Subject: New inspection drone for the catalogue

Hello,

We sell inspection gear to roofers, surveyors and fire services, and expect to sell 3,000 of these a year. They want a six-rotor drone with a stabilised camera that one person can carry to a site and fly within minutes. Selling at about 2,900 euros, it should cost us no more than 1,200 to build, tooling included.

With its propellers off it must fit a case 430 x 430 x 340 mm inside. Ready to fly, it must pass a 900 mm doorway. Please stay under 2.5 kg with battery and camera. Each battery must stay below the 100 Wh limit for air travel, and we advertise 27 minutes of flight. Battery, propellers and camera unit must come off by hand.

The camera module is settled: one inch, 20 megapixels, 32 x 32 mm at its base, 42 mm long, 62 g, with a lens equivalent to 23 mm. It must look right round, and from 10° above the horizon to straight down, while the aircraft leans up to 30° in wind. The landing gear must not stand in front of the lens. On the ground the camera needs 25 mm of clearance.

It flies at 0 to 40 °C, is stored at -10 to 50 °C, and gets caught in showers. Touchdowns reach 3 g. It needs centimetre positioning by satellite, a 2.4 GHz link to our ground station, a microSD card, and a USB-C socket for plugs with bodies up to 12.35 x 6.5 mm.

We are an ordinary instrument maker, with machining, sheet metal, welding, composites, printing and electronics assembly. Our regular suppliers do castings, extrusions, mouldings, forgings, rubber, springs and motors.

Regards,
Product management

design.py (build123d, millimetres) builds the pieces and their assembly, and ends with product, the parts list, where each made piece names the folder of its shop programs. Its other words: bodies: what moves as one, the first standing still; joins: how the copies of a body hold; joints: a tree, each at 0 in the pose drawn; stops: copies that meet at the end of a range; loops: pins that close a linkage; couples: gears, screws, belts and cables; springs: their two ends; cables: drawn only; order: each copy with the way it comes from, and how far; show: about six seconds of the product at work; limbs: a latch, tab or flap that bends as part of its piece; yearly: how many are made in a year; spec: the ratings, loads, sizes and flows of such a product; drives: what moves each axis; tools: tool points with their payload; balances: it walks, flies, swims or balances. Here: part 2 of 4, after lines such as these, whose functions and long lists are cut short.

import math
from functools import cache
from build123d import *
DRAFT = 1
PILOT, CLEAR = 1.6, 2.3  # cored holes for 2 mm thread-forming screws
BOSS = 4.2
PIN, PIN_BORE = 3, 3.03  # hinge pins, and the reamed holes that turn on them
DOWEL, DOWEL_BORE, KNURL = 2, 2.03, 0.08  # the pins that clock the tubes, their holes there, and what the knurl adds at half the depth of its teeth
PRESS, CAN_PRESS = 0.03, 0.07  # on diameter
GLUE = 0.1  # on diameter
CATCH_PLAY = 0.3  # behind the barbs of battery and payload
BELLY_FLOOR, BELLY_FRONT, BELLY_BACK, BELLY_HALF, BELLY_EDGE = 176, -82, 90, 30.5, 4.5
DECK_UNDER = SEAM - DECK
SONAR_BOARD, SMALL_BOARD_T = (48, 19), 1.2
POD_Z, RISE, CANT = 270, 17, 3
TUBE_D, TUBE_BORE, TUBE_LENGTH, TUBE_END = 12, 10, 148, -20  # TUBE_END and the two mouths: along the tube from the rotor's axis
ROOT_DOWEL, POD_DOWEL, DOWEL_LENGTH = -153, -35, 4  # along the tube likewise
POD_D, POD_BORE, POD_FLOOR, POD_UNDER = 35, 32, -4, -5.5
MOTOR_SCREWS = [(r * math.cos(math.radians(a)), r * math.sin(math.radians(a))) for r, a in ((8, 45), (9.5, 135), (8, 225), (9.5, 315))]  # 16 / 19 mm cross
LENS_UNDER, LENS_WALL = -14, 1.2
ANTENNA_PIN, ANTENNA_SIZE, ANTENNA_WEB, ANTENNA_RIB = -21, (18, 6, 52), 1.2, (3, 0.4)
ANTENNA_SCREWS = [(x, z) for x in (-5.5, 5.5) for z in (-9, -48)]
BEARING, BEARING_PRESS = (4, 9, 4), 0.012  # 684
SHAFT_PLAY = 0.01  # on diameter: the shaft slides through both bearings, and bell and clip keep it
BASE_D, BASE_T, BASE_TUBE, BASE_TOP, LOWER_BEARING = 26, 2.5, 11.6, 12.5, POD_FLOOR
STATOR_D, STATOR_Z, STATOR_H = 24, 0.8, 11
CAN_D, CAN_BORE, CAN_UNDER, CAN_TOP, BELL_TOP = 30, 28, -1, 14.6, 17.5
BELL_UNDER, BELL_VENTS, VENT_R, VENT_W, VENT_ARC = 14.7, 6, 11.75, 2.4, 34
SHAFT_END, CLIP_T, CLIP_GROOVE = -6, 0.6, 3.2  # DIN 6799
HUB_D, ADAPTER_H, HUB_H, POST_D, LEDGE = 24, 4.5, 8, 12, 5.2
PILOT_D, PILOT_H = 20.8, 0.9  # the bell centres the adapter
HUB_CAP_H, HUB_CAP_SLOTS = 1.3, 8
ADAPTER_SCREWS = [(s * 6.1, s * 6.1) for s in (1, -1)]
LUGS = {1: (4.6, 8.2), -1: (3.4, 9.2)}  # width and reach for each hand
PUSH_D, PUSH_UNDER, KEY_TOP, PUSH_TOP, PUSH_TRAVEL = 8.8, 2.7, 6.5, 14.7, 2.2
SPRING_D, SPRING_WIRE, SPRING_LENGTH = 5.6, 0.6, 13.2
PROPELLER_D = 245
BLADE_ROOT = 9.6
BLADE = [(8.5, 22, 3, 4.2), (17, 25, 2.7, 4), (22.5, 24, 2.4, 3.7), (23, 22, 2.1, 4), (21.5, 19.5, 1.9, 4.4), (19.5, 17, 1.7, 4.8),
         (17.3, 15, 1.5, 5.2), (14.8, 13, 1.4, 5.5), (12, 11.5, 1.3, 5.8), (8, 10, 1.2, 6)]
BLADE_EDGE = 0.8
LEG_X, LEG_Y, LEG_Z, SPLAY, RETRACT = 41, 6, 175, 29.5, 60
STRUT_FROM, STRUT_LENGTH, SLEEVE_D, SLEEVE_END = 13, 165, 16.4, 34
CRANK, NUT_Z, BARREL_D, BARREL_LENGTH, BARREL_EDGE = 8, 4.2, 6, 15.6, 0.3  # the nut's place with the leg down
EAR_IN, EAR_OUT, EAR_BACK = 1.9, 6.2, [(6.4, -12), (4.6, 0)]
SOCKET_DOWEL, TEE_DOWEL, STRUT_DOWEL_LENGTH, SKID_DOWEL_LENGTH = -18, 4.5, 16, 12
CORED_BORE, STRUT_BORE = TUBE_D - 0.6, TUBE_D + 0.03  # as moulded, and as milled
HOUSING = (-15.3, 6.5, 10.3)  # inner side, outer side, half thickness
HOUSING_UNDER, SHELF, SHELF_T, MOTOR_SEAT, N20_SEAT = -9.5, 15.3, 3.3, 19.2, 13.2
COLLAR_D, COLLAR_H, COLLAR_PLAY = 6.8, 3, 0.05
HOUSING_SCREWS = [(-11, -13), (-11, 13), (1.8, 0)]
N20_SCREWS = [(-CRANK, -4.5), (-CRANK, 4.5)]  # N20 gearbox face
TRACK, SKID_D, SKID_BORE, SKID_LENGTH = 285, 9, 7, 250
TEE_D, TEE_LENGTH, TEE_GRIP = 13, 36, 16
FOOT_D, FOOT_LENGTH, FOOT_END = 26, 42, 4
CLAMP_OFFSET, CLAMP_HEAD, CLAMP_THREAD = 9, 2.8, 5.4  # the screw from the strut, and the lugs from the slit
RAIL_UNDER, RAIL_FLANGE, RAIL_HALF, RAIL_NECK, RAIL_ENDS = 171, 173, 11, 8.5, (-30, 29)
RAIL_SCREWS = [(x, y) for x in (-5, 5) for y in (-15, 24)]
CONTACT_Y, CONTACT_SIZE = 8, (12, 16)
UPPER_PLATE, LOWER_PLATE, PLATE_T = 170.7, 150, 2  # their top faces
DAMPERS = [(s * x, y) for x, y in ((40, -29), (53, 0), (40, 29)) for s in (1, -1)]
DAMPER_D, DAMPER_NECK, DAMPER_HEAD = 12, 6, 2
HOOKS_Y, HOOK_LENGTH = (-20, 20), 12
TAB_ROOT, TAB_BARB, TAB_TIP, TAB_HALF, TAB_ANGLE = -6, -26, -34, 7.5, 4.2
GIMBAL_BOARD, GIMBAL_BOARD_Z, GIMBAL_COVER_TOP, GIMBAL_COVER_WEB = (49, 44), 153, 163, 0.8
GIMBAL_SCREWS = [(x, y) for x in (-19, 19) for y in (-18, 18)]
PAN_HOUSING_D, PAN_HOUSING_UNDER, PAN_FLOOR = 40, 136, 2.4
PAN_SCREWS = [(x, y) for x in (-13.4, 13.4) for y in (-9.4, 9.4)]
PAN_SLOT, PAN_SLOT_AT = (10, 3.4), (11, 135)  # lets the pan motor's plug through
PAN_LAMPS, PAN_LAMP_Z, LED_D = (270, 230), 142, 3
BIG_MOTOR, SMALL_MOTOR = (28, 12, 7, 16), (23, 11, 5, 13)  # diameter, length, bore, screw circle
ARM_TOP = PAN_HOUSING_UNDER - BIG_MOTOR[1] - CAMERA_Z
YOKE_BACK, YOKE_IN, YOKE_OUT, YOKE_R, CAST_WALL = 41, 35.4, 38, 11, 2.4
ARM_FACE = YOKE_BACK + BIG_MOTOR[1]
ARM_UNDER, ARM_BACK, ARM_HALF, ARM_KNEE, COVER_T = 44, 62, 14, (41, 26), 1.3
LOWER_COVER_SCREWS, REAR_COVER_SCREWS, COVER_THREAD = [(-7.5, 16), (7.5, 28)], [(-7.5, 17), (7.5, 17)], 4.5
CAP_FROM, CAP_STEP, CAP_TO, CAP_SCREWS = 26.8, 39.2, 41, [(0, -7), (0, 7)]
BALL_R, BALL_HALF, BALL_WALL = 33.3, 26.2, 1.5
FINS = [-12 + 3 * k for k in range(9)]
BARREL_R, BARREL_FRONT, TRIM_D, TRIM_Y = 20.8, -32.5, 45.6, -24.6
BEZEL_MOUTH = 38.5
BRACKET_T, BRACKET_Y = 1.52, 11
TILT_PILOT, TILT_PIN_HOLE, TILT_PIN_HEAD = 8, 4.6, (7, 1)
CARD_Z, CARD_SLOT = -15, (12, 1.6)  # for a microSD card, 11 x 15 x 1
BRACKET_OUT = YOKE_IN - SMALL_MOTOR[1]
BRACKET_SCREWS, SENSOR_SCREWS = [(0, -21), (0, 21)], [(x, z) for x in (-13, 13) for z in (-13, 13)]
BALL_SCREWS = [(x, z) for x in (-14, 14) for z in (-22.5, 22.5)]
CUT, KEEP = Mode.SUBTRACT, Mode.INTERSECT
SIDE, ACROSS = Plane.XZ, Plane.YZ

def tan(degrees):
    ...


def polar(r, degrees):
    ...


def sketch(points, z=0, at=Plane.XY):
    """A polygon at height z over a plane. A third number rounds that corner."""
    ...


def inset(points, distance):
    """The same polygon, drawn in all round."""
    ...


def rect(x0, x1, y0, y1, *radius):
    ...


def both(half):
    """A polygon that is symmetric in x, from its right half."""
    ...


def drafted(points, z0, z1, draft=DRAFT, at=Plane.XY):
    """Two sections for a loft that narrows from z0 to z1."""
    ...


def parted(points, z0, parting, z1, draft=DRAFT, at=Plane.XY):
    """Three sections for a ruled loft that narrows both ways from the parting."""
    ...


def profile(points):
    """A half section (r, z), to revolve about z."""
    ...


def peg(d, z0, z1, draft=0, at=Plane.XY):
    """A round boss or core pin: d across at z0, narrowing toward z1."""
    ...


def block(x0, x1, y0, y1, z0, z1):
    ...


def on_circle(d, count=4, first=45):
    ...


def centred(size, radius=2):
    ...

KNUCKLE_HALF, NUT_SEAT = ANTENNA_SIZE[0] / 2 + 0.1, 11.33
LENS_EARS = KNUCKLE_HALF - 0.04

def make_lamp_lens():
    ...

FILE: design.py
def make_antenna_lens(drilled=True):
    """The lens of a side arm, with the clevis that the antenna hangs in."""
    half, under = ANTENNA_SIZE[1] / 2, ANTENNA_PIN - 3.8
    with BuildPart() as clevis:
        loft(drafted(rect(-11.4, 11.4, -4, half + 1.8, 1), LENS_UNDER + 1, under, 0.6), ruled=True)
        for side in (1, -1):  # these ribs keep the nut from turning
            loft(drafted(rect(-13.2, -11, *sorted((side * 2, side * 3.4))), LENS_UNDER + 2.4, under, 0.6), ruled=True)
        loft(drafted(rect(-LENS_EARS, LENS_EARS, -6, half + 0.02), LENS_UNDER, under, -0.6), ruled=True, mode=CUT)
    with BuildPart() as part:
        add(make_lamp_lens())
        add(clevis.part)
        with Locations((0, -1)):
            add(peg(2.6, LENS_UNDER - 1, LENS_UNDER + 3), mode=CUT)
        if drilled:
            with Locations((0, 0, ANTENNA_PIN)):
                add(peg(2.2, -13, 13, at=ACROSS), mode=CUT)
    return part.part


def antenna_half(side):
    """A shallow tray that is open at y = 0. The antenna hangs from the origin."""
    width, thick, length = ANTENNA_SIZE
    outline = rect(-width / 2, width / 2, -length, -4.6, 1.2)
    with BuildPart() as part:
        loft(drafted(outline, 0, -side * thick / 2, at=SIDE), ruled=True)
        rib_width, rib_height = ANTENNA_RIB
        loft(drafted(rect(-rib_width / 2, rib_width / 2, 0.5 - length, -7.5), -side * thick / 2, -side * (thick / 2 + rib_height), 45, SIDE), ruled=True)
        loft(drafted(inset(outline, 1.2), 0, -side * (thick / 2 - 1.2), at=SIDE), ruled=True, mode=CUT)
        for x, z in ANTENNA_SCREWS:
            with Locations((x, 0, z)):
                add(peg(4.8 if side > 0 else 4, 0, -side * (thick / 2 - 0.5), at=SIDE))
    return part.part


def make_antenna_case(drilled=True):
    half = ANTENNA_SIZE[1] / 2
    with BuildPart() as part:
        add(antenna_half(-1))
        knuckle = [(-half, -5.2), (0, -5.2), (0, -4.4), (half, -4.4), (half, half, half - 0.05), (-half, half)]
        extrude(sketch(knuckle, 0, ACROSS), KNUCKLE_HALF, both=True)
        loft(parted(rect(-2, 2, -6.2, 5), -4, 0, 1.8, -DRAFT, SIDE), ruled=True, mode=CUT)  # for the lead
        loft(drafted(rect(-2.03, 2.03, -3, 5), 1.8, 4, -DRAFT, SIDE), ruled=True, mode=CUT)
        for x, z in ANTENNA_SCREWS:
            with Locations((x, 0, z)):
                add(peg(1.1, 0, half, at=SIDE), mode=CUT)
        if drilled:
            add(peg(2.2, -10, 10, at=ACROSS), mode=CUT)
    return part.part


def make_antenna_lid():
    with BuildPart() as part:
        add(antenna_half(1))
        for x, z in ANTENNA_SCREWS:
            with Locations((x, 0, z)):
                add([peg(1.6, 0, -3, at=SIDE), peg(3, -ANTENNA_WEB, -3, at=SIDE)], mode=CUT)
    return part.part


# ---------------------------------------------------------------- rotor motor, its inside
UPPER_BEARING = BASE_TOP - BEARING[2]
STATOR_SEAT, BASE_DISC, BASE_NOTCH = BASE_TUBE / 2 + 1, POD_FLOOR + BASE_T, (-8.5, 6.6)  # the notch: its end and its width
BASE_OUTSIDE = [(BASE_TUBE / 2 - 0.3, BASE_TOP), (BASE_TUBE / 2, BASE_TOP - 0.3), (BASE_TUBE / 2, STATOR_Z),
                (STATOR_SEAT, STATOR_Z), (STATOR_SEAT, BASE_DISC), (BASE_D / 2, BASE_DISC), (BASE_D / 2, POD_FLOOR)]
SHOULDER_BORE = 7.5
CLIP_Z, CLIP_WIDTH = LOWER_BEARING - 0.03, 0.7
SHAFT_OUTSIDE = [((BEARING[0] - SHAFT_PLAY) / 2, SHAFT_END), ((BEARING[0] - SHAFT_PLAY) / 2, BASE_TOP + 0.2),
                 ((BEARING[0] + PRESS) / 2, BASE_TOP + 0.4), ((BEARING[0] + PRESS) / 2, BELL_TOP)]
SPIGOT, BELL_STEP, BELL_HUB, BELL_NOSE = (CAN_BORE + CAN_PRESS) / 2, CAN_TOP - 1.8, 4.2, BASE_TOP + 0.03
BELL_INSIDE = [(2.7, BELL_NOSE), (2.7, BELL_STEP), (SPIGOT - 0.3, BELL_STEP), (SPIGOT, BELL_STEP + 0.3), (SPIGOT, CAN_TOP), (CAN_D / 2, CAN_TOP)]
BELL_CROWN = [(PILOT_D / 2 - 0.3, BELL_TOP), (PILOT_D / 2, BELL_TOP - 0.3), (PILOT_D / 2, BELL_TOP - PILOT_H),
              (CAN_D / 2 - 1.4, BELL_TOP - PILOT_H), (CAN_D / 2, CAN_TOP + 0.9)]
CAN_OUTSIDE = [(CAN_D / 2 - 0.3, CAN_TOP), (CAN_D / 2, CAN_TOP - 0.3), (CAN_D / 2, CAN_UNDER + 0.3), (CAN_D / 2 - 0.3, CAN_UNDER)]
CAN_INSIDE = [(CAN_BORE / 2 + 0.3, CAN_TOP), (CAN_BORE / 2, CAN_TOP - 0.3), (CAN_BORE / 2, CAN_UNDER)]


def bearing_seat(mouth, way):
    """From its mouth inward, with a lead-in, to a shoulder for the outer ring."""
    r, floor = (BEARING[1] - BEARING_PRESS) / 2, mouth + way * BEARING[2]
    return [(r + 0.3, mouth), (r, mouth + way * 0.3), (r, floor), (SHOULDER_BORE / 2, floor)]


def make_motor_base():
    end, width = BASE_NOTCH
    with BuildPart() as part:
        revolve(profile([*BASE_OUTSIDE, *bearing_seat(LOWER_BEARING, 1), *bearing_seat(BASE_TOP, -1)[::-1]]))
        with Locations(*MOTOR_SCREWS):
            add(peg(2.5, POD_FLOOR, BASE_DISC), mode=CUT)
        extrude(sketch(rect(-20, end, -width / 2, width / 2, 3.2), POD_FLOOR), BASE_T, mode=CUT)  # the phase leads leave here
    return part.part


def make_motor_shaft():
    with BuildPart() as part:
        revolve(profile([(0, SHAFT_END), *SHAFT_OUTSIDE, (0, BELL_TOP)]))
        chamfer([part.edges().filter_by(GeomType.CIRCLE).sort_by(Axis.Z)[k] for k in (0, -1)], 0.3)
        revolve(profile(rect(CLIP_GROOVE / 2, BEARING[0], CLIP_Z - CLIP_WIDTH, CLIP_Z)), mode=CUT)
    return part.part


def make_motor_bell():
    bore = BEARING[0] / 2
    with BuildPart() as part:
        revolve(profile([(bore, BELL_NOSE), *BELL_INSIDE, *BELL_CROWN[::-1], (bore + 0.3, BELL_TOP), (bore, BELL_TOP - 0.3)]))
        revolve(profile(rect(BELL_HUB, SPIGOT - 1, BELL_STEP, BELL_UNDER)), mode=CUT)
        with BuildSketch(Plane.XY.offset(BELL_STEP)):
            with PolarLocations(0, BELL_VENTS):
                SlotArc(Edge.make_circle(VENT_R, start_angle=-VENT_ARC / 2, end_angle=VENT_ARC / 2), VENT_W)
        extrude(amount=7, mode=CUT)
        with Locations(*ADAPTER_SCREWS):
            add(peg(2, BELL_UNDER, BELL_TOP), mode=CUT)
    return part.part


def make_motor_can():
    with BuildPart() as part:
        revolve(profile(CAN_OUTSIDE + CAN_INSIDE[::-1]))
    return part.part


# ---------------------------------------------------------------- propeller and its lock (hand 1 turns counter-clockwise, seen from above)
BAYONET_PLAY, SKIRT_UNDER = 0.1, 0.1 - PILOT_H
LUG_UNDER = ADAPTER_H + LEDGE + 2 * BAYONET_PLAY


def lug_windows(hand):
    width, reach = LUGS[hand]
    return [Solid.make_loft([s.outer_wire()
                             for s in drafted(rect(*sorted((s * 5.2, s * (reach + 0.15))), -width / 2 - 0.1, width / 2 + 0.1), LUG_UNDER, -1, -0.6)],
                            ruled=True) for s in (1, -1)]


def key_slot(hand):
    width, reach = LUGS[hand]
    return loft(drafted(rect(-width / 2 - 0.2, width / 2 + 0.2, -reach - 0.7, reach + 0.7), 0, KEY_TOP, 0.6), ruled=True, mode=Mode.PRIVATE)


def make_adapter(hand):
    r, post, top, (width, reach) = HUB_D / 2, POST_D / 2, ADAPTER_H + HUB_H - 0.3, LUGS[hand]
    with BuildPart() as part:
        revolve(profile([(PILOT_D / 2, 0), (PILOT_D / 2, SKIRT_UNDER), (r, SKIRT_UNDER), (r - 0.1, ADAPTER_H), (post, ADAPTER_H), (post, top - 0.3), (post - 0.3, top),
                         (PUSH_D / 2 + 0.1, top), (PUSH_D / 2 + 0.2, ADAPTER_H - 1.5), (PILOT_D / 2 - 0.05, ADAPTER_H - 1.5)]))
        for side in (1, -1):
            extrude(sketch(rect(*sorted((side * (post - 1), side * reach)), -width / 2, width / 2, 0.5), LUG_UNDER), 2.2)
        add([*lug_windows(hand), key_slot(hand)], mode=CUT)
        with Locations(*ADAPTER_SCREWS):
            add(peg(6.2, ADAPTER_H - 1, 0, DRAFT))
            add([peg(2.2, 0, 3), peg(4.2, 2.4, ADAPTER_H)], mode=CUT)
    return part.part


def make_lock_button(hand):
    r, (width, reach) = PUSH_D / 2, LUGS[hand]
    with BuildPart() as part:
        loft(drafted(rect(-width / 2, width / 2, -reach, reach, 0.5), PUSH_UNDER, KEY_TOP, 0.6), ruled=True)
        revolve(profile([(0, PUSH_UNDER), (r, PUSH_UNDER), (r - 0.1, PUSH_TOP, 0.8), (0, PUSH_TOP)]))
        add(peg(SPRING_D + 0.9, PUSH_UNDER, SPRING_LENGTH, 0.6), mode=CUT)
    return part.part


def make_lock_spring():
    with BuildPart() as part:
        revolve(profile(rect(SPRING_D / 2 - SPRING_WIRE, SPRING_D / 2, 0, SPRING_LENGTH)))
    return part.part


def camber(station, hand, share):
    """A point on a blade's middle line: share runs from -1 at the trailing edge to 1 at the leading edge."""
    width, pitch, _, height = BLADE[station]
    x = BLADE_ROOT + (PROPELLER_D / 2 - BLADE_ROOT) * station / (len(BLADE) - 1)
    return Vector(x, hand * share * width / 2, height + share * width / 2 * tan(pitch) + 0.035 * width * (1 - share ** 2))


def airfoil(station, hand):
    shares, fullness = (-1, -0.5, 0, 0.5, 1), (0, 0.55, 0.95, 0.95, 0)
    halves = [(BLADE_EDGE + (BLADE[station][2] - BLADE_EDGE) * f) / 2 for f in fullness]
    upper, lower = ([camber(station, hand, s) + (0, 0, side * h) for s, h in zip(shares, halves)] for side in (1, -1))
    return Face(Wire([Edge.make_spline(upper, parameters=shares), Edge.make_line(upper[-1], lower[-1]),
                      Edge.make_spline(lower[::-1], parameters=shares), Edge.make_line(lower[0], upper[0])]))


def make_propeller(hand):
    r, sleeve, (width, reach) = HUB_D / 2, POST_D / 2 + 0.05, LUGS[hand]
    with BuildPart() as blade:
        loft([airfoil(k, hand) for k in range(len(BLADE))])
    with BuildPart() as part:
        revolve(profile([(0, 0), (r - 0.06, 0), (r, HUB_H / 2), (r - 0.06, HUB_H, 0.5), (0, HUB_H)]))
        with PolarLocations(0, 2):
            add(blade.part, clean=False)
        revolve(profile([(sleeve + 1.4, 0), (r - 1.5, 0), (r - 1.55, LEDGE - 1.8), (sleeve + 1.45, LEDGE - 1.8)]), mode=CUT, clean=False)
        add([peg(2 * r - 3, LEDGE, HUB_H, -DRAFT), peg(2 * sleeve, LEDGE, 0, -0.6)], mode=CUT, clean=False)
        loft(drafted(rect(-width / 2 - 0.15, width / 2 + 0.15, -reach - 0.2, reach + 0.2), LEDGE, 0, -0.6), ruled=True, mode=CUT, clean=False)
        with PolarLocations(0, 2):  # the lugs drive these ribs
            add(block(sleeve, r - 1, *sorted((hand * (width / 2 + BAYONET_PLAY), hand * (width / 2 + 1.6))), LEDGE, HUB_H - 0.3), clean=False)
    return part.part


def make_hub_cap():
    """Covers the lugs. They cannot pass its hole, so a propeller does not go on upside down."""
    r, hole = HUB_D / 2, POST_D / 2 + 0.3
    with BuildPart() as part:
        revolve(profile([(hole, 0), (r - 2.4, 0), (r - 2.4, -0.3), (r - 1.5, -0.3), (r - 1.5, 0), (r - 0.55, 0), (r - 0.7, 0.8), (hole + 0.6, HUB_CAP_H), (hole, HUB_CAP_H - 0.2)]))
        with PolarLocations(0, HUB_CAP_SLOTS):
            add(extrude(sketch(rect(r - 3.8, r - 2.6, -1.6, 1.6, 0.5)), HUB_CAP_H, mode=Mode.PRIVATE), mode=CUT)
    return part.part


# ---------------------------------------------------------------- legs
def clamp(part_z, mouth):
    """The lugs, the slit and the screw holes of a strut clamp; the strut lies on z, the lugs toward -x."""
    lugs = loft(parted(rect(-CLAMP_OFFSET - 2.5, -4, part_z - 2.7, part_z + 2.7, 2.3), -CLAMP_THREAD, 0, CLAMP_HEAD, at=SIDE), ruled=True, mode=Mode.PRIVATE)
    way = math.copysign(1, mouth - part_z)
    slit = loft(drafted(rect(-15, -3, -0.55, 0.55), part_z - 6 * way, mouth + way, -0.6), ruled=True, mode=Mode.PRIVATE)
    holes = [Pos(-CLAMP_OFFSET, 0, part_z) * peg(d, 0, end, at=SIDE) for d, end in ((CLEAR, 6), (PILOT, -6))]
    head_room = Pos(-CLAMP_OFFSET, 0, part_z) * peg(4.1, CLAMP_HEAD, 9, -DRAFT, SIDE)
    return lugs, slit, [*holes, head_room]


def sleeve(z0, z1):
    """A strut's socket between two heights, with its edges broken."""
    r, way = SLEEVE_D / 2, math.copysign(1, z1 - z0)
    return profile([(0, z0), (r - 1.5, z0), (r, z0 + 2.5 * way), (r - 0.3, z1, 0.6), (0, z1)])


def socket_bore():
    return peg(CORED_BORE, -STRUT_FROM, -SLEEVE_END - 1, -0.5)


def socket_gap():
    """Between the two ears, where the lead screw passes."""
    return loft(drafted(rect(-16, 12, -EAR_IN, EAR_IN), -STRUT_FROM + 3, 18, -0.55), ruled=True, mode=Mode.PRIVATE)


def make_leg_socket(machined=True):
    """The strut points to -z, and +x is outward. With the leg down, the fork's slot is square to the lead screw, which so takes no side load."""
    def crank(along, up, *corner):
        x, z, _ = Vector(-along, up).rotate(Axis.Z, -SPLAY)
        return (x, z, *corner)

    slot = BARREL_D / 2 + 0.03
    upper, lower, root, tip = NUT_Z + slot, NUT_Z - slot, CRANK - slot - 1.3, CRANK + 2.4
    lugs, slit, holes = clamp(-SLEEVE_END + 5, -SLEEVE_END)
    with BuildPart() as part:
        revolve(sleeve(-STRUT_FROM + 3.5, -SLEEVE_END))
        ear = [(-5.2, -12), EAR_BACK[0], (*EAR_BACK[1], 3), crank(-3.7, 11.5, 3.5), crank(6, 11.5, 2), crank(tip - 0.7, upper + 1.2), crank(tip - 0.4, upper),
               crank(root, upper, slot - 0.05), crank(root, lower, slot - 0.05), crank(tip, lower), crank(tip, lower - 3, 2), crank(2.5, lower - 7, 2)]
        loft(parted(ear, -EAR_OUT, 0, EAR_OUT, 0.6, SIDE), ruled=True)
        add(lugs)
        add([socket_gap(), socket_bore(), slit, *holes], mode=CUT)
        if machined:
            add([peg(PIN_BORE, -8, 8, at=SIDE), peg(STRUT_BORE, -STRUT_FROM, -SLEEVE_END), Pos(0, 0, SOCKET_DOWEL) * peg(DOWEL, -9, 9, at=SIDE)], mode=CUT)
    return part.part


HOUSING_TOP = DECK_UNDER - LEG_Z


def housing_room():
    """Under the motor's shelf: the room for the crank, and the grooves that guide the barrel nut. Their ends stop the lowered leg, and the outer wall the raised one."""
    stop = [Vector(*spot).rotate(Axis.Z, SPLAY + RETRACT) for spot in EAR_BACK]
    with BuildPart() as room:
        loft(drafted(rect(HOUSING[0] + 2.1, HOUSING[1] - 2.4, -EAR_OUT - 0.15, EAR_OUT + 0.15), SHELF - SHELF_T, HOUSING_UNDER - 1, -0.55), ruled=True)
        with BuildPart():
            loft(drafted(rect(0, 12, -EAR_OUT - 0.2, EAR_OUT + 0.2), 7.2, HOUSING_UNDER - 1, -0.55), ruled=True)
            extrude(sketch([*((p.X, p.Y) for p in stop), (0, -20), (stop[0].X, -20)], 0, SIDE), 10, both=True, mode=KEEP)
        loft(drafted(rect(-CRANK - BARREL_D / 2 - 0.1, -CRANK + BARREL_D / 2 + 0.1, -BARREL_LENGTH / 2 - 0.15, BARREL_LENGTH / 2 + 0.15),
                     NUT_Z + BARREL_D / 2, HOUSING_UNDER - 1, -0.55), ruled=True)
    return room.part


def make_leg_housing(reamed=True):
    inner, outer, half = HOUSING
    plan = rect(inner, outer, -half, half, 1.5)
    with BuildPart() as part:
        loft(drafted(plan, HOUSING_TOP, HOUSING_UNDER, 0.6), ruled=True)
        extrude(sketch([(-3.5, HOUSING_UNDER - 1), (9, HOUSING_UNDER - 1), (9, 1), (3.6, -5, 3), (-3.5, -6)], 0, SIDE), 12, both=True, mode=CUT)
        loft(drafted(inset(plan, 1.7), HOUSING_TOP, SHELF, 0.6), ruled=True, mode=CUT)
        add(housing_room(), mode=CUT)
        for x, y in HOUSING_SCREWS[:2]:
            loft(drafted(rect(x - 2.5, x + 2.5, *sorted((math.copysign(half - 1, y), y + math.copysign(2.5, y))), 1),
                         HOUSING_TOP, HOUSING_TOP - 6), ruled=True)
        x, y = HOUSING_SCREWS[2]
        loft(drafted(rect(x - 2.2, outer - 1, -2.2, 2.2, 1), HOUSING_TOP, SHELF - 0.5, -0.55), ruled=True)
        for side in (1, -1):  # the motor stands on these, and the thrust collar turns between them
            loft(drafted(rect(-CRANK - 1.9, -CRANK + 1.9, *sorted((side * (COLLAR_D / 2 + 0.7), side * (half - 1.3))), 0.5),
                         SHELF, MOTOR_SEAT, 0.6), ruled=True)
        for (x, y), depth in zip(HOUSING_SCREWS, (6, 6, 8)):
            with Locations((x, y)):
                add(peg(PILOT, HOUSING_TOP, HOUSING_TOP - depth), mode=CUT)
        for spot, d in (((-CRANK, 0), 3.3), *((spot, 1.8) for spot in N20_SCREWS)):
            with Locations(spot):
                add(peg(d, SHELF - SHELF_T, MOTOR_SEAT), mode=CUT)
        with Locations(*N20_SCREWS):
            add(peg(3.3, SHELF - SHELF_T, N20_SEAT), mode=CUT)
        if reamed:
            add(peg(PIN_BORE, -12, 12, at=SIDE), mode=CUT)
    return part.part


def make_barrel_nut():
    r, end = BARREL_D / 2, BARREL_LENGTH / 2
    with BuildPart() as part:
        revolve(profile([(0, -end), (r - BARREL_EDGE, -end), (r, BARREL_EDGE - end), (r, end - BARREL_EDGE), (r - BARREL_EDGE, end), (0, end)]))
        add(peg(3, -4, 4, at=SIDE), mode=CUT)
    return part.part


def make_thrust_collar():
    """Locked on the lead screw, it puts the aircraft's weight into the housing's shelf, past the motor's gears."""
    r = COLLAR_D / 2
    with BuildPart() as part:
        revolve(profile([(1.5, 0), (r, 0), (r, COLLAR_H - BARREL_EDGE), (r - BARREL_EDGE, COLLAR_H), (1.5, COLLAR_H)]))
    return part.part


SKID_Z = FOOT_D / 2
STRUT_END = Vector(LEG_X, 0, LEG_Z) + Vector(tan(SPLAY), 0, -1).normalized() * (STRUT_FROM + STRUT_LENGTH)
SKID_IN_TEE = (Vector(TRACK / 2, 0, SKID_Z) - STRUT_END).rotate(Axis.Y, SPLAY)
SKID_DOWEL = Plane(SKID_IN_TEE + (0, TEE_LENGTH / 3, 0), (0, 1, 0), (tan(SPLAY), 0, 1))  # upright, beside the strut


def tee_bore():
    return peg(CORED_BORE, 0, TEE_GRIP + 1, -0.5)


def make_skid_tee(machined=True):
    """The strut ends at the origin and rises along z."""
    skid = Pos(SKID_IN_TEE) * Rot(0, SPLAY, 0)
    lugs, slit, holes = clamp(TEE_GRIP - 5, TEE_GRIP)
    with BuildPart() as part:
        revolve(sleeve(-2.5, TEE_GRIP))
        add(lugs)
        with Locations(skid):
            spur = [(0, -5.5), (-8, -8.5), (-30, -9, 0.8), (-30, -5.5, 1), (-17, 4), (-9, 13), (0, 6)]
            add(loft(parted(spur, -2.2, 0, 2.2, at=SIDE), ruled=True, mode=Mode.PRIVATE))
            for end in (TEE_LENGTH / 2, -TEE_LENGTH / 2):
                add(peg(TEE_D, 0, end, 0.6, SIDE))
            add([peg(SKID_D + GLUE / 2, 0, end, -0.5, SIDE) for end in (TEE_LENGTH, -TEE_LENGTH)], mode=CUT)
        add([tee_bore(), slit, *holes], mode=CUT)
        if machined:
            add([peg(STRUT_BORE, 0, TEE_GRIP), Pos(0, 0, TEE_DOWEL) * peg(DOWEL, -9, 9, at=SIDE), peg(DOWEL, -7, 7, at=SKID_DOWEL)], mode=CUT)
    return part.part


def make_foot():
    r = FOOT_D / 2
    with BuildPart() as part:
        revolve(profile([(0, 0), (r - 0.3, 0, 5), (r, FOOT_LENGTH / 2), (r - 0.3, FOOT_LENGTH, 3),
                         (SKID_D / 2 + 0.1, FOOT_LENGTH), (SKID_D / 2 - 0.25, FOOT_END), (0, FOOT_END)]))
    return part.part


# ---------------------------------------------------------------- damped mount
def contact_window(z):
    return sketch(rect(-CONTACT_SIZE[0] / 2 - 0.05, CONTACT_SIZE[0] / 2 + 0.05,
                       CONTACT_Y - CONTACT_SIZE[1] / 2 - 0.05, CONTACT_Y + CONTACT_SIZE[1] / 2 + 0.05), z)


def make_payload_rail():
    front, back = RAIL_ENDS
    with BuildPart() as part:
        extrude(sketch(both([(RAIL_HALF - 1.5, front), (RAIL_HALF, front + 3), (RAIL_HALF, back)]), RAIL_UNDER), RAIL_FLANGE - RAIL_UNDER, dir=(0, 0, 1))
        extrude(sketch(rect(-RAIL_NECK, RAIL_NECK, front, back), RAIL_FLANGE), BELLY_FLOOR - RAIL_FLANGE)
        extrude(sketch(rect(-RAIL_HALF, RAIL_HALF, HOOKS_Y[1] + HOOK_LENGTH / 2 + 0.05, back), RAIL_FLANGE), BELLY_FLOOR - RAIL_FLANGE)  # end stop
        extrude(sketch(rect(-RAIL_NECK + 1.7, RAIL_NECK - 1.7, front + 1.7, back - 2), RAIL_FLANGE), BELLY_FLOOR - RAIL_FLANGE, mode=CUT)
        with Locations(*RAIL_SCREWS):
            add(peg(BOSS, RAIL_FLANGE, BELLY_FLOOR))
            add(peg(PILOT, RAIL_UNDER, BELLY_FLOOR), mode=CUT)
        extrude(contact_window(RAIL_UNDER), PLATE_T, mode=CUT)
        extrude(sketch(rect(-5, 5, TAB_BARB - CATCH_PLAY, TAB_BARB + 4.5), RAIL_UNDER), PLATE_T, mode=CUT)
    return part.part


def plate_outline(waist):
    """Round the six dampers, and drawn in at the front and back."""
    (x, y), side = DAMPERS[4], DAMPERS[2][0]
    quarter = [(0, waist, 60), (x + 5, y + 8.5, 7)]
    return both([*((p[0], -p[1], p[2]) for p in quarter), (side + 8.2, 0, 7), *quarter[::-1]])


def plate_window(side):
    return [(side * x, y, 3) for x, y in ((19, -19), (36, -19), (45, 0), (36, 19), (19, 19))]


def hook_windows():
    return [Solid.make_loft([s.outer_wire()
                             for s in drafted(rect(*sorted((s * (RAIL_NECK + 0.1), s * (RAIL_HALF + 0.2))), y - HOOK_LENGTH / 2 - 0.05,
                                                   y + HOOK_LENGTH / 2 + 0.05), RAIL_FLANGE + 0.1, 164, -0.6)], ruled=True)
            for s in (1, -1) for y in HOOKS_Y]


def make_upper_plate():
    outline, under = plate_outline(29), UPPER_PLATE - PLATE_T
    with BuildPart() as part:
        loft(drafted(outline, UPPER_PLATE - 5, UPPER_PLATE), ruled=True)
        loft(drafted(inset(outline, 1.4), UPPER_PLATE - 5, under), ruled=True, mode=CUT)
        for side in (1, -1):
            window = plate_window(side)
            extrude(sketch(inset(window, -1.4), under), 3, dir=(0, 0, -1))
            loft(drafted(window, UPPER_PLATE - 5, UPPER_PLATE, -DRAFT), ruled=True, mode=CUT)
            for y in HOOKS_Y:
                loft(drafted(rect(*sorted((side * (RAIL_NECK + 0.2), side * (RAIL_HALF + 2.4))), y - HOOK_LENGTH / 2, y + HOOK_LENGTH / 2),
                             UPPER_PLATE, RAIL_FLANGE + 2.2, 0.6), ruled=True)
        add(hook_windows(), mode=CUT)
        loft(drafted(rect(-TAB_HALF - 1.3, TAB_HALF + 1.3, TAB_TIP - 4, TAB_ROOT), UPPER_PLATE, 160, -0.6), ruled=True, mode=CUT)
        extrude(sketch(rect(-TAB_HALF + 0.3, TAB_HALF - 0.3, TAB_TIP, TAB_ROOT + 1), under), PLATE_T)  # the catch, with its barb and thumb tab
        extrude(sketch([(TAB_BARB, UPPER_PLATE), (TAB_BARB + 3.8, UPPER_PLATE), (TAB_BARB + 0.8, UPPER_PLATE + 1.3), (TAB_BARB, UPPER_PLATE + 1.3)],
                       0, ACROSS), 4.5, both=True)
        loft(drafted(rect(-TAB_HALF + 0.3, TAB_HALF - 0.3, TAB_TIP, TAB_TIP + 2.2, 0.5), under, LOWER_PLATE + 4, 0.6), ruled=True)
        extrude(contact_window(under), PLATE_T, mode=CUT)
        with Locations(*DAMPERS):
            add(peg(DAMPER_NECK, under, UPPER_PLATE), mode=CUT)
    return part.part


def make_lower_plate():
    outline, under = plate_outline(23), LOWER_PLATE - PLATE_T
    with BuildPart() as part:
        loft(drafted(outline, under, LOWER_PLATE + 1.5), ruled=True)
        extrude(sketch(inset(outline, 1.3), LOWER_PLATE), 1.5, dir=(0, 0, 1), mode=CUT)
        for side in (1, -1):
            extrude(sketch([(side * x, y, 3) for x, y in ((27, -20), (37, -20), (45, 0), (37, 20), (27, 20))], under), PLATE_T, dir=(0, 0, 1), mode=CUT)
        with Locations(*GIMBAL_SCREWS):
            add(peg(BOSS + 0.2, LOWER_PLATE, GIMBAL_BOARD_Z))
            add(peg(PILOT, under, GIMBAL_BOARD_Z), mode=CUT)
        with Locations(*DAMPERS):
            add(peg(DAMPER_NECK, under, LOWER_PLATE), mode=CUT)
        with Locations(*PAN_SCREWS):
            add(peg(CLEAR, under, LOWER_PLATE), mode=CUT)
        add(peg(20, under, LOWER_PLATE), mode=CUT)
    return part.part

def make_damper():
    """Stands on the lower plate; a head at each end buttons through a plate."""
    r, neck, length = DAMPER_D / 2, DAMPER_NECK / 2, UPPER_PLATE - PLATE_T - LOWER_PLATE
    head = [(1.4, -PLATE_T - DAMPER_HEAD), (neck, -PLATE_T - DAMPER_HEAD), (neck + 1.2, -PLATE_T - 0.5),
            (neck + 1.2, -PLATE_T), (neck, -PLATE_T), (neck, 0), (r - 0.6, 0), (r - 0.6, 1.3)]
    pitch = (length - 4.4) / 3
    folds = [(r + 0.5, 2.2 + pitch * (k + 1) / 2, 1.2) if k % 2 == 0 else (r - 2.6, 2.2 + pitch * (k + 1) / 2, 0.6) for k in range(-1, 6)]
    with BuildPart() as part:
        revolve(profile(head + folds + [(x, length - z) for x, z in head[::-1]]))
    return part.part


def make_gimbal_cover():
    plan, seat = centred((GIMBAL_BOARD[0] + 3.6, GIMBAL_BOARD[1] + 3.6), 3.5), GIMBAL_BOARD_Z + SMALL_BOARD_T
    with BuildPart() as part:
        loft(drafted(plan, LOWER_PLATE + 1.6, GIMBAL_COVER_TOP), ruled=True)
        loft(drafted(inset(plan, 1.3), LOWER_PLATE + 1.6, GIMBAL_COVER_TOP - 1.3), ruled=True, mode=CUT)
        with Locations(*GIMBAL_SCREWS):
            add(peg(6.2, seat, GIMBAL_COVER_TOP - 0.5, -DRAFT))
            add([peg(CLEAR, seat, seat + 2), peg(4.1, seat + GIMBAL_COVER_WEB, GIMBAL_COVER_TOP, -DRAFT)], mode=CUT)
        extrude(sketch(rect(-6, 9, -21, -14, 1.5), GIMBAL_COVER_TOP), -2, mode=CUT)
    return part.part


def pan_lamp(angle):
    """The plane that a status lamp's flange stands on, with z outward."""
    return Plane((*polar(PAN_HOUSING_D / 2 - 3.1, angle), PAN_LAMP_Z), (*polar(1, angle + 90), 0), (*polar(1, angle), 0))


def make_pan_housing(drilled=True):
    r, top, floor = PAN_HOUSING_D / 2, LOWER_PLATE - PLATE_T, PAN_HOUSING_UNDER + PAN_FLOOR
    with BuildPart() as part:
        revolve(profile([(BIG_MOTOR[2] / 2, PAN_HOUSING_UNDER), (r - 0.25, PAN_HOUSING_UNDER, 1.5),
                         (r, top), (r - 1.7, top), (r - 1.9, floor), (BIG_MOTOR[2] / 2, floor)]))
        with Locations(*PAN_SCREWS):
            add(peg(BOSS + 0.4, top, floor - 0.5, -DRAFT))
            add(peg(PILOT, top, top - 7), mode=CUT)
        with Locations(*on_circle(BIG_MOTOR[3], first=0)):
            add(peg(2.2, PAN_HOUSING_UNDER, floor), mode=CUT)
        with BuildSketch(Plane.XY.offset(PAN_HOUSING_UNDER)):
            with Locations(polar(*PAN_SLOT_AT)):
                SlotOverall(*PAN_SLOT, rotation=PAN_SLOT_AT[1] + 90)
        extrude(amount=PAN_FLOOR, mode=CUT)
        if drilled:
            add([peg(LED_D + GLUE, 0, 4, at=pan_lamp(angle)) for angle in PAN_LAMPS], mode=CUT)
    return part.part


# ---------------------------------------------------------------- gimbal
ARM_SEAT = BIG_MOTOR[0] / 2 + 1  # the roll motor's seat is milled up to here
ARM_SLOPE = [(ARM_KNEE[0], ARM_TOP), (ARM_BACK, ARM_KNEE[1])]


def arm_half(z):
    return ARM_HALF + 0.2 - abs(z - ARM_UNDER) * tan(0.6)


def arm_back(depth=0.0):
    """The side view of the pan arm, depth inside its back."""
    back = inset([(-20, -20), (ARM_BACK, -20), *ARM_SLOPE[::-1], (-20, ARM_TOP)], depth)
    return [(-20, -20), (back[1][0], -20), back[2], (back[3][0] - depth * (ARM_BACK - ARM_KNEE[0]) / (ARM_TOP - ARM_KNEE[1]), ARM_TOP), (-20, ARM_TOP)]


def arm_front(depth=0.0):
    """The pan arm as seen from behind."""
    r = arm_half(0)
    return both([(r - depth, -r + depth, r - depth - 0.3), (arm_half(ARM_UNDER) - depth, ARM_UNDER), (arm_half(ARM_TOP) - depth, ARM_TOP - depth)])


POCKET_SLOPE = [(ARM_KNEE[0] - 5, ARM_UNDER + 2), (ARM_FACE + CAST_WALL, ARM_KNEE[1] - 2)]


def arm_rear_pocket():
    with BuildPart() as pocket:
        loft(drafted(arm_front(CAST_WALL - 0.5), -ARM_BACK - 2, -ARM_KNEE[0] + 9, 1.5, SIDE), ruled=True)
        extrude(sketch([(ARM_FACE + CAST_WALL, -20), (70, -20), (70, 60), (30, 60), (30, ARM_UNDER + 2), *POCKET_SLOPE], 0, ACROSS), 20, both=True, mode=KEEP)
        for x, z in REAR_COVER_SCREWS:
            with Locations((x, 0, z)):
                add(peg(4.6, -ARM_BACK - 3, -ARM_FACE, -3, SIDE), mode=CUT)
    return pocket.part


def arm_lower_pocket():
    with BuildPart() as pocket:
        loft(drafted(both([(ARM_HALF - 2, -ARM_HALF + 2, ARM_HALF - 2.2), (ARM_HALF - 2, ARM_KNEE[0] - 7.5, 1)]),
                     ARM_UNDER, ARM_TOP - CAST_WALL, 3), ruled=True)
        with Locations(*LOWER_COVER_SCREWS):
            add(peg(4.6, ARM_UNDER, ARM_TOP, -3), mode=CUT)
    return pocket.part


def make_pan_arm(machined=True):
    with BuildPart() as part:
        loft(parted(both([(arm_half(ARM_UNDER), -arm_half(ARM_UNDER), ARM_HALF), (arm_half(ARM_UNDER), 70)]), -20, ARM_UNDER, ARM_TOP, 0.6), ruled=True)
        extrude(sketch(arm_back(), 0, ACROSS), 20, both=True, mode=KEEP)
        extrude(sketch([(-20, -20), (ARM_FACE - 0.15, -20), (ARM_FACE - 0.85, ARM_KNEE[1] - 3, 6), (ARM_KNEE[0] - 6, ARM_UNDER), (-20, ARM_UNDER)],
                       0, ACROSS), 20, both=True, mode=CUT)
        with BuildPart(mode=CUT):
            add(block(-20, 20, ARM_FACE - 1, 70, -21, 0))
            add(peg(2 * arm_half(0) + 0.02, -ARM_FACE + 1, -70, at=SIDE), mode=CUT)
        loft(drafted(rect(-2.2, 2.2, ARM_FACE - 6.5, ARM_FACE + 1), ARM_KNEE[1] + 6, ARM_SEAT + 0.6, 1.5), ruled=True)  # the roll stop
        add([arm_rear_pocket(), arm_lower_pocket()], mode=CUT)
        if machined:
            add(block(-20, 20, ARM_FACE - 2, ARM_FACE, -20, ARM_SEAT), mode=CUT)
            with Locations(*on_circle(BIG_MOTOR[3])):
                add(peg(2.2, ARM_UNDER, ARM_TOP), mode=CUT)
            add([peg(4.1, ARM_UNDER, ARM_TOP), peg(BIG_MOTOR[2], -ARM_FACE, -ARM_BACK, at=SIDE)], mode=CUT)
            with Locations(*LOWER_COVER_SCREWS):
                add([peg(2, ARM_UNDER, ARM_UNDER + COVER_THREAD), peg(1.6, ARM_UNDER, ARM_UNDER + COVER_THREAD + 1.2)], mode=CUT)
            with Locations(*((x, 0, z) for x, z in on_circle(BIG_MOTOR[3]))):
                add(peg(2.2, -ARM_FACE, -ARM_BACK, at=SIDE), mode=CUT)
            with Locations(*((x, ARM_BACK, z) for x, z in REAR_COVER_SCREWS)):
                add([peg(2, 0, COVER_THREAD, at=SIDE), peg(1.6, 0, COVER_THREAD + 1.2, at=SIDE)], mode=CUT)
    return part.part


def make_arm_lower_cover():
    with BuildPart() as part:
        extrude(sketch(both([(ARM_HALF, -ARM_HALF, ARM_HALF - 0.1), (ARM_HALF, ARM_KNEE[0] - 6.5, 1)]), ARM_UNDER), COVER_T, dir=(0, 0, -1))
        with Locations(*LOWER_COVER_SCREWS):
            add(peg(2.2, ARM_UNDER, ARM_UNDER - COVER_T), mode=CUT)
    return part.part


def make_arm_rear_cover():
    with BuildPart() as part:
        extrude(sketch(arm_back(-COVER_T), 0, ACROSS), 20, both=True)
        extrude(sketch(arm_back(), 0, ACROSS), 20, both=True, mode=CUT)
        extrude(sketch(arm_front(0.2), -30, SIDE), 40, dir=(0, 1, 0), mode=KEEP)
        with Locations(*((x, 0, z) for x, z in REAR_COVER_SCREWS)):
            add(peg(2.2, -ARM_BACK, -ARM_BACK - COVER_T, at=SIDE), mode=CUT)
    return part.part


YOKE_STOCK, YOKE_SEAT = 0.6, 12.5


def yoke_side(depth=0.0):
    """The yoke as seen from the side."""
    return [(-YOKE_R, -YOKE_R + 0.3, YOKE_R - 0.8), (0, -YOKE_R + depth), (YOKE_BACK + 1, -YOKE_R + 1.1 + depth),
            (YOKE_BACK + 1, YOKE_R - 1.1 - depth), (0, YOKE_R - depth), (-YOKE_R, YOKE_R - 0.3, YOKE_R - 0.8)]


def yoke_inside():
    """The room for the camera, and the channel between the flanges that hides the leads."""
    with BuildPart() as channel:
        extrude(sketch(both([(YOKE_IN - YOKE_STOCK + 0.2, 0), (YOKE_IN - YOKE_STOCK - 0.3, 24, 12), (19, YOKE_BACK - CAST_WALL, 6)]), -15), 30, dir=(0, 0, 1))
        extrude(sketch(yoke_side(1.9)[1:5], 0, ACROSS), 50, both=True, mode=KEEP)
    with BuildPart() as part:
        extrude(sketch(both([(YOKE_IN - 0.27, -YOKE_R - 1), (YOKE_IN - YOKE_STOCK, YOKE_SEAT + 1),
                             (29, YOKE_SEAT + 3, 1), (27.5, 23, 8), (15, 34.8, 6)]), -15), 30, dir=(0, 0, 1))
        add(channel.part)
        loft([sketch(rect(30, YOKE_IN + 0.9 - k * 0.4, -2.4 + k * 0.4, 2.4 - k * 0.4), -y, SIDE) for k, y in enumerate((-YOKE_R - 1, 18))], ruled=True)
    return part.part


def make_yoke(machined=True):
    with BuildPart() as part:
        extrude(sketch(both([(YOKE_OUT - 0.15, -YOKE_R - 1), (YOKE_OUT, 0), (YOKE_OUT - 0.35, 25, 14), (20, YOKE_BACK, 8)]), -15), 30, dir=(0, 0, 1))
        extrude(sketch(yoke_side(), 0, ACROSS), 50, both=True, mode=KEEP)
        with Locations((ARM_SEAT + 1.8, 0), (-ARM_SEAT - 1.8, 0)):  # these lugs meet the roll stop before the leads wind up
            add(peg(3.6, -YOKE_BACK + 1, -ARM_FACE + 3, 1.5, SIDE))
        add(yoke_inside(), mode=CUT)
        if machined:
            add(block(-YOKE_IN, YOKE_IN, -YOKE_R - 1, YOKE_SEAT, -15, 15), mode=CUT)
            add([peg(BIG_MOTOR[2], -YOKE_BACK, -34, at=SIDE), peg(TILT_PIN_HOLE, -YOKE_IN + 1, -YOKE_OUT, at=ACROSS),
                 peg(SMALL_MOTOR[2], YOKE_IN - 1, YOKE_OUT, at=ACROSS)], mode=CUT)
            with Locations(*((x, 0, z) for x, z in on_circle(BIG_MOTOR[3]))):
                add(peg(2.2, -YOKE_BACK, -YOKE_BACK + CAST_WALL, at=SIDE), mode=CUT)
            with Locations(*((0, y, z) for y, z in on_circle(SMALL_MOTOR[3]))):
                add(peg(2.2, YOKE_IN, YOKE_OUT, at=ACROSS), mode=CUT)
            with Locations(*((0, y, z) for y, z in CAP_SCREWS)):
                add(peg(2, -YOKE_OUT, YOKE_OUT, at=ACROSS), mode=CUT)
    return part.part


CAP_RIM, CAP_NOTCH = 12.7, both([(YOKE_R + 0.2, 4), (YOKE_R + 0.2, 10), (YOKE_R + 4, 13.5), (YOKE_R + 4, 20)])


def cap_dome(depth=0.0):
    """A dome, and a flat disc that stands on it."""
    step = CAP_STEP - 0.8 * depth
    return profile([(0, CAP_FROM), (16.6 - depth, CAP_FROM), (15.9 - depth, 34.4 - depth / 3, 10 - depth), (CAP_RIM - 0.8 * depth, step),
                    (11.7 - depth, step), (11.6 - depth, CAP_TO - depth, 0.8 - depth / 2), (0, CAP_TO - depth)])


def cap_notch():
    return loft(drafted(CAP_NOTCH, YOKE_OUT + 0.25, CAP_FROM - 1, -DRAFT), ruled=True, mode=Mode.PRIVATE)


def make_side_cap():
    """Its axis is z; the yoke comes in from +y."""
    with BuildPart() as part:
        revolve(cap_dome())
        revolve(cap_dome(1.15), mode=CUT)
        add(cap_notch(), mode=CUT)
        with BuildPart(mode=CUT):  # blunts the lip over the yoke
            extrude(sketch(CAP_NOTCH, YOKE_OUT), CAP_TO - YOKE_OUT, dir=(0, 0, 1))
            add(peg(2 * CAP_RIM - 0.1, YOKE_OUT, CAP_TO, DRAFT), mode=CUT)
        add(peg(2.4, YOKE_OUT + TILT_PIN_HEAD[1] + 0.2, CAP_TO - 0.5))  # keeps the tilt pin in
        with Locations(*((z, y) for y, z in CAP_SCREWS)):
            add(peg(4.4, YOKE_OUT, CAP_TO - 0.5))
            add([peg(2.2, YOKE_OUT, CAP_TO), peg(4.5, CAP_TO, CAP_TO - 1.2, 45)], mode=CUT)
    return part.part


# ---------------------------------------------------------------- camera
def ball(side, depth=0.0):
    """The front (-1) or rear (1) half of the ball, with its two flats."""
    with BuildPart() as part:
        Sphere(BALL_R - depth, rotation=(90, 0, 0))
        extrude(sketch(both([(BALL_HALF - depth, 0), (BALL_HALF - depth - 40 * tan(0.6), side * 40)]), -40), 80, dir=(0, 0, 1), mode=KEEP)
    return part.part


def fins(side, reach):
    """Cooling ribs over the top of the ball."""
    ribs = []
    for x in FINS:
        r = math.sqrt(BALL_R ** 2 - x ** 2)
        rib = Face(Wire.make_polygon([(x - 1.2, 0, r - 0.9), (x + 1.2, 0, r - 0.9), (x + 0.5, 0, r + 0.8), (x - 0.5, 0, r + 0.8)]))
        ribs.append(Solid.revolve(rib, reach, Axis((0, 0, 0), (-side, 0, 0))))
    return ribs


def motor_notches():
    return [peg(SMALL_MOTOR[0] + 1, s * 22, s * 30, at=ACROSS) for s in (1, -1)]


def lens_barrel(depth=0.0):
    """About z, which points forward. The bezel funnels in toward the lens."""
    front = -BARREL_FRONT
    return profile([(0, 20), (BARREL_R + 0.2 - depth, 20), (BARREL_R - depth, front - depth),
                    (BEZEL_MOUTH / 2 - 1 - depth / 2, front - depth), (11, front - 3.5 - depth), (0, front - 3.5 - depth)])


def make_camera_front():
    with BuildPart() as posts:
        with Locations(*((x, 0, z) for x, z in BALL_SCREWS)):
            add(peg(BOSS - 0.2, 0, 22, -0.6, SIDE))
        add(ball(-1, BALL_WALL / 2), mode=KEEP)
    with BuildPart() as part:
        add(ball(-1))
        add(fins(-1, 32))
        add(SIDE.location * revolve(lens_barrel(), mode=Mode.PRIVATE))
        add([ball(-1, BALL_WALL), SIDE.location * revolve(lens_barrel(BALL_WALL), mode=Mode.PRIVATE)], mode=CUT)
        add(posts.part)
        add([*motor_notches(), peg(22, 20, 40, at=SIDE)], mode=CUT)
        with Locations(*((x, 0, z) for x, z in BALL_SCREWS)):
            add(peg(PILOT, 0, 6, at=SIDE), mode=CUT)
    return part.part


def card_slot():
    """With a notch for a fingernail."""
    width, height = CARD_SLOT
    outline = both([(width / 2, CARD_Z - height / 2), (width / 2, CARD_Z + height / 2), (3.5, CARD_Z + height / 2), (2.5, CARD_Z + height / 2 + 2.2, 1)])
    return Solid.make_loft([s.outer_wire() for s in drafted(outline, -25, -BALL_R, -1.5, SIDE)], ruled=True)


def make_camera_rear(drilled=True):
    """The camera's heat sink: the bracket is screwed to its two posts."""
    seat = BRACKET_Y + BRACKET_T
    with BuildPart() as posts:
        with Locations(*((x, 0, z) for x, z in BALL_SCREWS)):
            add(peg(6.4, 0, -26, -1.5, SIDE))
        with Locations(*((x, 0, z) for x, z in BRACKET_SCREWS)):
            add(peg(5.4, -seat, -28, -1.5, SIDE))
        add(ball(1, BALL_WALL / 2), mode=KEEP)
    with BuildPart() as part:
        add(ball(1))
        add(fins(1, 60))
        add(ball(1, BALL_WALL), mode=CUT)
        add(posts.part)
        add([*motor_notches(), card_slot()], mode=CUT)
        with Locations(*((x, 0, z) for x, z in BALL_SCREWS)):
            add(peg(4.1, -1.4, -34, -1.5, SIDE), mode=CUT)
            if drilled:
                add(peg(2.2, 0, -2, at=SIDE), mode=CUT)
        if drilled:
            with Locations(*((x, seat, z) for x, z in BRACKET_SCREWS)):
                add([peg(2, 0, -COVER_THREAD, at=SIDE), peg(1.6, 0, -COVER_THREAD - 1.2, at=SIDE)], mode=CUT)
    return part.part


CHEEK_R, BRACKET_BEND = SMALL_MOTOR[0] / 2, BRACKET_T
BRACKET_BACK = [(17, CHEEK_R, 0.5), (17, 17, 2), (5, 17, 1), (4, 25, 3)]


def make_camera_bracket():
    """Carries the sensor and spreads its heat."""
    inner, outer = BRACKET_OUT - BRACKET_T, BRACKET_Y + BRACKET_T
    with BuildPart() as part:
        bent = [(inner, -CHEEK_R), (BRACKET_OUT, -CHEEK_R), (BRACKET_OUT, outer, BRACKET_BEND + BRACKET_T),
                (-BRACKET_OUT, outer, BRACKET_BEND + BRACKET_T), (-BRACKET_OUT, -CHEEK_R), (-inner, -CHEEK_R),
                (-inner, BRACKET_Y, BRACKET_BEND), (inner, BRACKET_Y, BRACKET_BEND)]
        extrude(sketch(bent), CHEEK_R, both=True)
        extrude(sketch([(-CHEEK_R, -CHEEK_R, CHEEK_R), (20, -CHEEK_R), (20, CHEEK_R), (-CHEEK_R, CHEEK_R, CHEEK_R)], 0, ACROSS), 30, both=True, mode=KEEP)
        for side in (1, -1):
            extrude(sketch(both([(x, side * z, *(r if z > CHEEK_R else ())) for x, z, *r in BRACKET_BACK]), -BRACKET_Y, SIDE), BRACKET_T, dir=(0, 1, 0))
        with Locations(*((x, 0, z) for x, z in BRACKET_SCREWS + SENSOR_SCREWS)):
            add(peg(2.2, -BRACKET_Y, -outer, at=SIDE), mode=CUT)
        with Locations(*((0, y, z) for y, z in on_circle(SMALL_MOTOR[3], 8))):  # each cheek's spare holes let the driver through to the other's screws
            add(peg(2.2, -30, 30, at=ACROSS), mode=CUT)
        add(peg(TILT_PILOT + 0.03, -30, 30, at=ACROSS), mode=CUT)  # reamed in line after bending
    return part.part


IDLER_D, IDLER_LENGTH, IDLER_THREAD = 18, 10.5, 4
IDLER_OUTSIDE = [(IDLER_D / 2 - 0.3, IDLER_LENGTH), (IDLER_D / 2, IDLER_LENGTH - 0.3), (IDLER_D / 2, 0)]
IDLER_PILOT, IDLER_BORE = [(TILT_PILOT / 2 - 0.3, -1.4), (TILT_PILOT / 2, -1.1), (TILT_PILOT / 2, 0)], 6
TRIM_LENGTH, TRIM_EDGE = 3, 1
TRIM_INSIDE = [(TRIM_D / 2 - 0.3, 0), (BARREL_R + 0.16, 1.4), (BARREL_R + 0.16, TRIM_LENGTH)]
RING_OUTSIDE = [(BARREL_R, 2), (BARREL_R + 0.5, 1.5), (BARREL_R + 0.5, 0)]
RING_INSIDE = [(BEZEL_MOUTH / 2 + 0.4, 2), (BEZEL_MOUTH / 2, 1.6), (BEZEL_MOUTH / 2, 0)]


def idler_inside():
    relief = IDLER_LENGTH - BEARING[2] - 1.5
    return [*bearing_seat(IDLER_LENGTH, -1), (SHOULDER_BORE / 2, relief), (IDLER_BORE / 2, relief)]


def make_tilt_bearing_housing():
    with BuildPart() as part:
        revolve(profile([*IDLER_OUTSIDE, *IDLER_PILOT[::-1], (IDLER_BORE / 2, IDLER_PILOT[0][1]), *idler_inside()[::-1]]))
        with Locations(*on_circle(SMALL_MOTOR[3], first=0)):
            add([peg(2, 0, IDLER_THREAD), peg(1.6, 0, IDLER_THREAD + 1.2)], mode=CUT)
        with Locations(*on_circle(SMALL_MOTOR[3])):  # for the driver
            add(peg(2.2, 0, IDLER_LENGTH), mode=CUT)
    return part.part


def make_trim_ring():
    r = TRIM_D / 2
    with BuildPart() as part:
        revolve(profile([*TRIM_INSIDE, (r - TRIM_EDGE, TRIM_LENGTH), (r, TRIM_LENGTH - TRIM_EDGE), (r, 0)]))
    return part.part


def make_lens_ring():
    with BuildPart() as part:
        revolve(profile(RING_OUTSIDE + RING_INSIDE[::-1]))
    return part.part


# ---------------------------------------------------------------- bought parts, to their catalogue sizes
def screw(d, length, head, height, tip, crown, hexagon=None):
    """Origin under the head; tip and crown are the diameters at the two ends."""
    run = 0.8 * d if tip < d / 2 else (d - tip) / 2
    with BuildPart() as part:
        revolve(profile([(0, -length), (tip / 2, -length), (d / 2, run - length), (d / 2, 0), (head / 2, 0),
                         (head / 2, height * (0.9 if head - crown < 1 else 0.5)), (crown / 2, height), (0, height)]))
        with BuildSketch(Plane.XY.offset(height)):
            if hexagon:
                RegularPolygon(hexagon / 2, 6, major_radius=False)
            else:
                Rectangle(d, d / 4)
                Rectangle(d / 4, d)
        extrude(amount=-0.55 * height, mode=CUT)
    return part.part


@cache
def tapping_screw(d, length):
    return screw(d, length, 1.9 * d, 0.83 * d, 0.2 * d, 1.3 * d)


@cache
def pan_screw(d, length):
    return screw(d, length, 2 * d, 0.8 * d, 0.75 * d, 1.2 * d)


@cache
def cap_screw(d, length):
    head, key = {1.6: (3, 1.5), 2: (3.8, 1.5), 2.5: (4.5, 2)}[d]
    return screw(d, length, head, d, 0.75 * d, head - 0.3, key)


def countersunk_screw(d, length):
    with BuildPart() as part:
        revolve(profile([(0, -length), (0.4 * d, -length), (d / 2, 0.1 * d - length), (d / 2, -0.62 * d), (1.12 * d, 0), (0, 0)]))
        with BuildSketch():
            RegularPolygon(0.65, 6, major_radius=False)
        extrude(amount=-0.9, mode=CUT)
    return part.part


def lock_nut():
    with BuildPart() as part:
        with BuildSketch():
            RegularPolygon(2, 6, major_radius=False)
        extrude(amount=1.6)
        add(peg(3.8, 1.6, 2.2, 25))
        add(peg(2, 0, 2.2), mode=CUT)
    return part.part


def dowel(d, length):
    return revolve(profile([(0, 0), (0.4 * d, 0), (d / 2, 0.1 * d), (d / 2, length - 0.1 * d), (0.4 * d, length), (0, length)]), mode=Mode.PRIVATE)


def knurled_pin(length):
    """The knurl is at z = 0, and goes in last."""
    with BuildPart() as part:
        add(dowel(DOWEL, length))
        add(peg(DOWEL + KNURL, 0.2, 1.8))
    return part.part


def headed_pin(d, length, head, groove=None):
    """Origin under the head. head: its diameter and height; groove: its diameter, distance from the head and width."""
    with BuildPart() as part:
        revolve(profile([(0, -length), (0.4 * d, -length), (d / 2, 0.1 * d - length), (d / 2, 0), (head[0] / 2, 0), (head[0] / 2, head[1], 0.5), (0, head[1])]))
        if groove:
            revolve(profile(rect(groove[0] / 2, d, -groove[1] - groove[2], -groove[1])), mode=CUT)
    return part.part


def tube(d, bore, length, z=0):
    return revolve(profile(rect(bore / 2, d / 2, z, z + length)), mode=Mode.PRIVATE)


def drilled_tube(d, bore, length, holes):
    """holes: for each dowel its place along the tube, its direction in degrees, and whether it passes through both walls."""
    with BuildPart() as part:
        add(tube(d, bore, length))
        for z, angle, through in holes:
            add(peg(DOWEL_BORE, -d if through else 0, d, at=Plane((0, 0, z), z_dir=(*polar(1, angle), 0))), mode=CUT)
    return part.part


def arm_tube(hand):
    """Its two holes set the rotor's cant."""
    start = TUBE_END - TUBE_LENGTH
    return drilled_tube(TUBE_D, TUBE_BORE, TUBE_LENGTH, [(ROOT_DOWEL - start, -90, False), (POD_DOWEL - start, hand * CANT - 90, False)])


def e_clip(groove, outside):
    with BuildPart() as part:
        add(tube(outside, groove, CLIP_T))
        extrude(sketch([(0, -0.44 * groove), (outside, -0.6 * groove), (outside, 0.6 * groove), (0, 0.44 * groove)]), CLIP_T, mode=CUT)
    return part.part


def o_ring(bore, cord):
    with BuildPart() as part:
        Torus((bore + cord) / 2, cord / 2)
    return part.part


def led():
    """Stands on its flange, with its legs below."""
    with BuildPart() as part:
        revolve(profile([(0, 0), (LED_D / 2 + 0.4, 0), (LED_D / 2 + 0.4, 1), (LED_D / 2, 1), (LED_D / 2, 5.16, 1.45), (0, 5.16)]))
        add([block(x - 0.25, x + 0.25, -0.25, 0.25, -4, 0) for x in (-1.27, 1.27)])
    return part.part


def motor_stator():
    """Twelve wound teeth."""
    with BuildPart() as part:
        add([tube(2 * STATOR_SEAT + 0.6, BASE_TUBE + 0.04, STATOR_H, STATOR_Z), tube(STATOR_D, STATOR_D - 1.6, STATOR_H, STATOR_Z)])
        with PolarLocations(0, 12, 15):
            add(block(10, 13, -0.5, 0.5, 0, 13), mode=CUT)
        with PolarLocations(0, 12):
            add(block(STATOR_SEAT, STATOR_D / 2 - 0.5, -0.9, 0.9, STATOR_Z, STATOR_Z + STATOR_H))
            add(Solid.extrude(sketch(rect(-1.8, 1.8, STATOR_Z - 1.5, STATOR_Z + STATOR_H + 1.5, 1.4), STATOR_SEAT + 0.6, ACROSS), (3.5, 0, 0)))
    return part.part


def motor_magnets():
    """Fourteen poles in a thin carrier."""
    with BuildPart() as part:
        add(tube(CAN_BORE - 0.06, STATOR_D + 0.6, STATOR_H + 1, STATOR_Z - 0.02))
        with PolarLocations(0, 14):
            add(block(12, CAN_BORE / 2 - 0.6, -0.5, 0.5, 0, 14), mode=CUT)
    return part.part


def gimbal_motor(size, rotor, turn=45, pilot=None):
    """A hollow-shaft motor that stands on its rotor's face, with four M2 holes in each end."""
    d, length, bore, circle = size
    with BuildPart() as part:
        if rotor:
            revolve(profile([(bore / 2, 0), (d / 2 - 0.4, 0), (d / 2, 0.4), (d / 2, length - 1.8),
                             (d / 2 - 1.5, length - 1.8), (d / 2 - 1.5, 3.4), (bore / 2, 3.4)]))
            if pilot:
                revolve(profile([(bore / 2, 0), (bore / 2, pilot[0][1]), *pilot]))
        else:
            revolve(profile([(bore / 2, 3.45), (d / 2 - 1.55, 3.45), (d / 2 - 1.55, length - 1.6),
                             (d / 2, length - 1.6), (d / 2, length), (bore / 2, length)]))
        with Locations(*on_circle(circle, first=turn)):
            add(peg(2, 0, 3.4) if rotor else peg(2, length, length - 3.4), mode=CUT)
    return part.part


def slip_ring(rotor):
    """From the pan housing's floor downward."""
    end = -PAN_FLOOR - BIG_MOTOR[1]
    if rotor:
        return tube(4, 2.4, 4 + CAST_WALL, end - CAST_WALL)
    return revolve(profile([(1.2, 1), (5, 1), (5, 0), (3.4, 0), (3.4, end + 1), (2.03, end + 1), (2.03, end + 4.03), (1.2, end + 4.03)]))
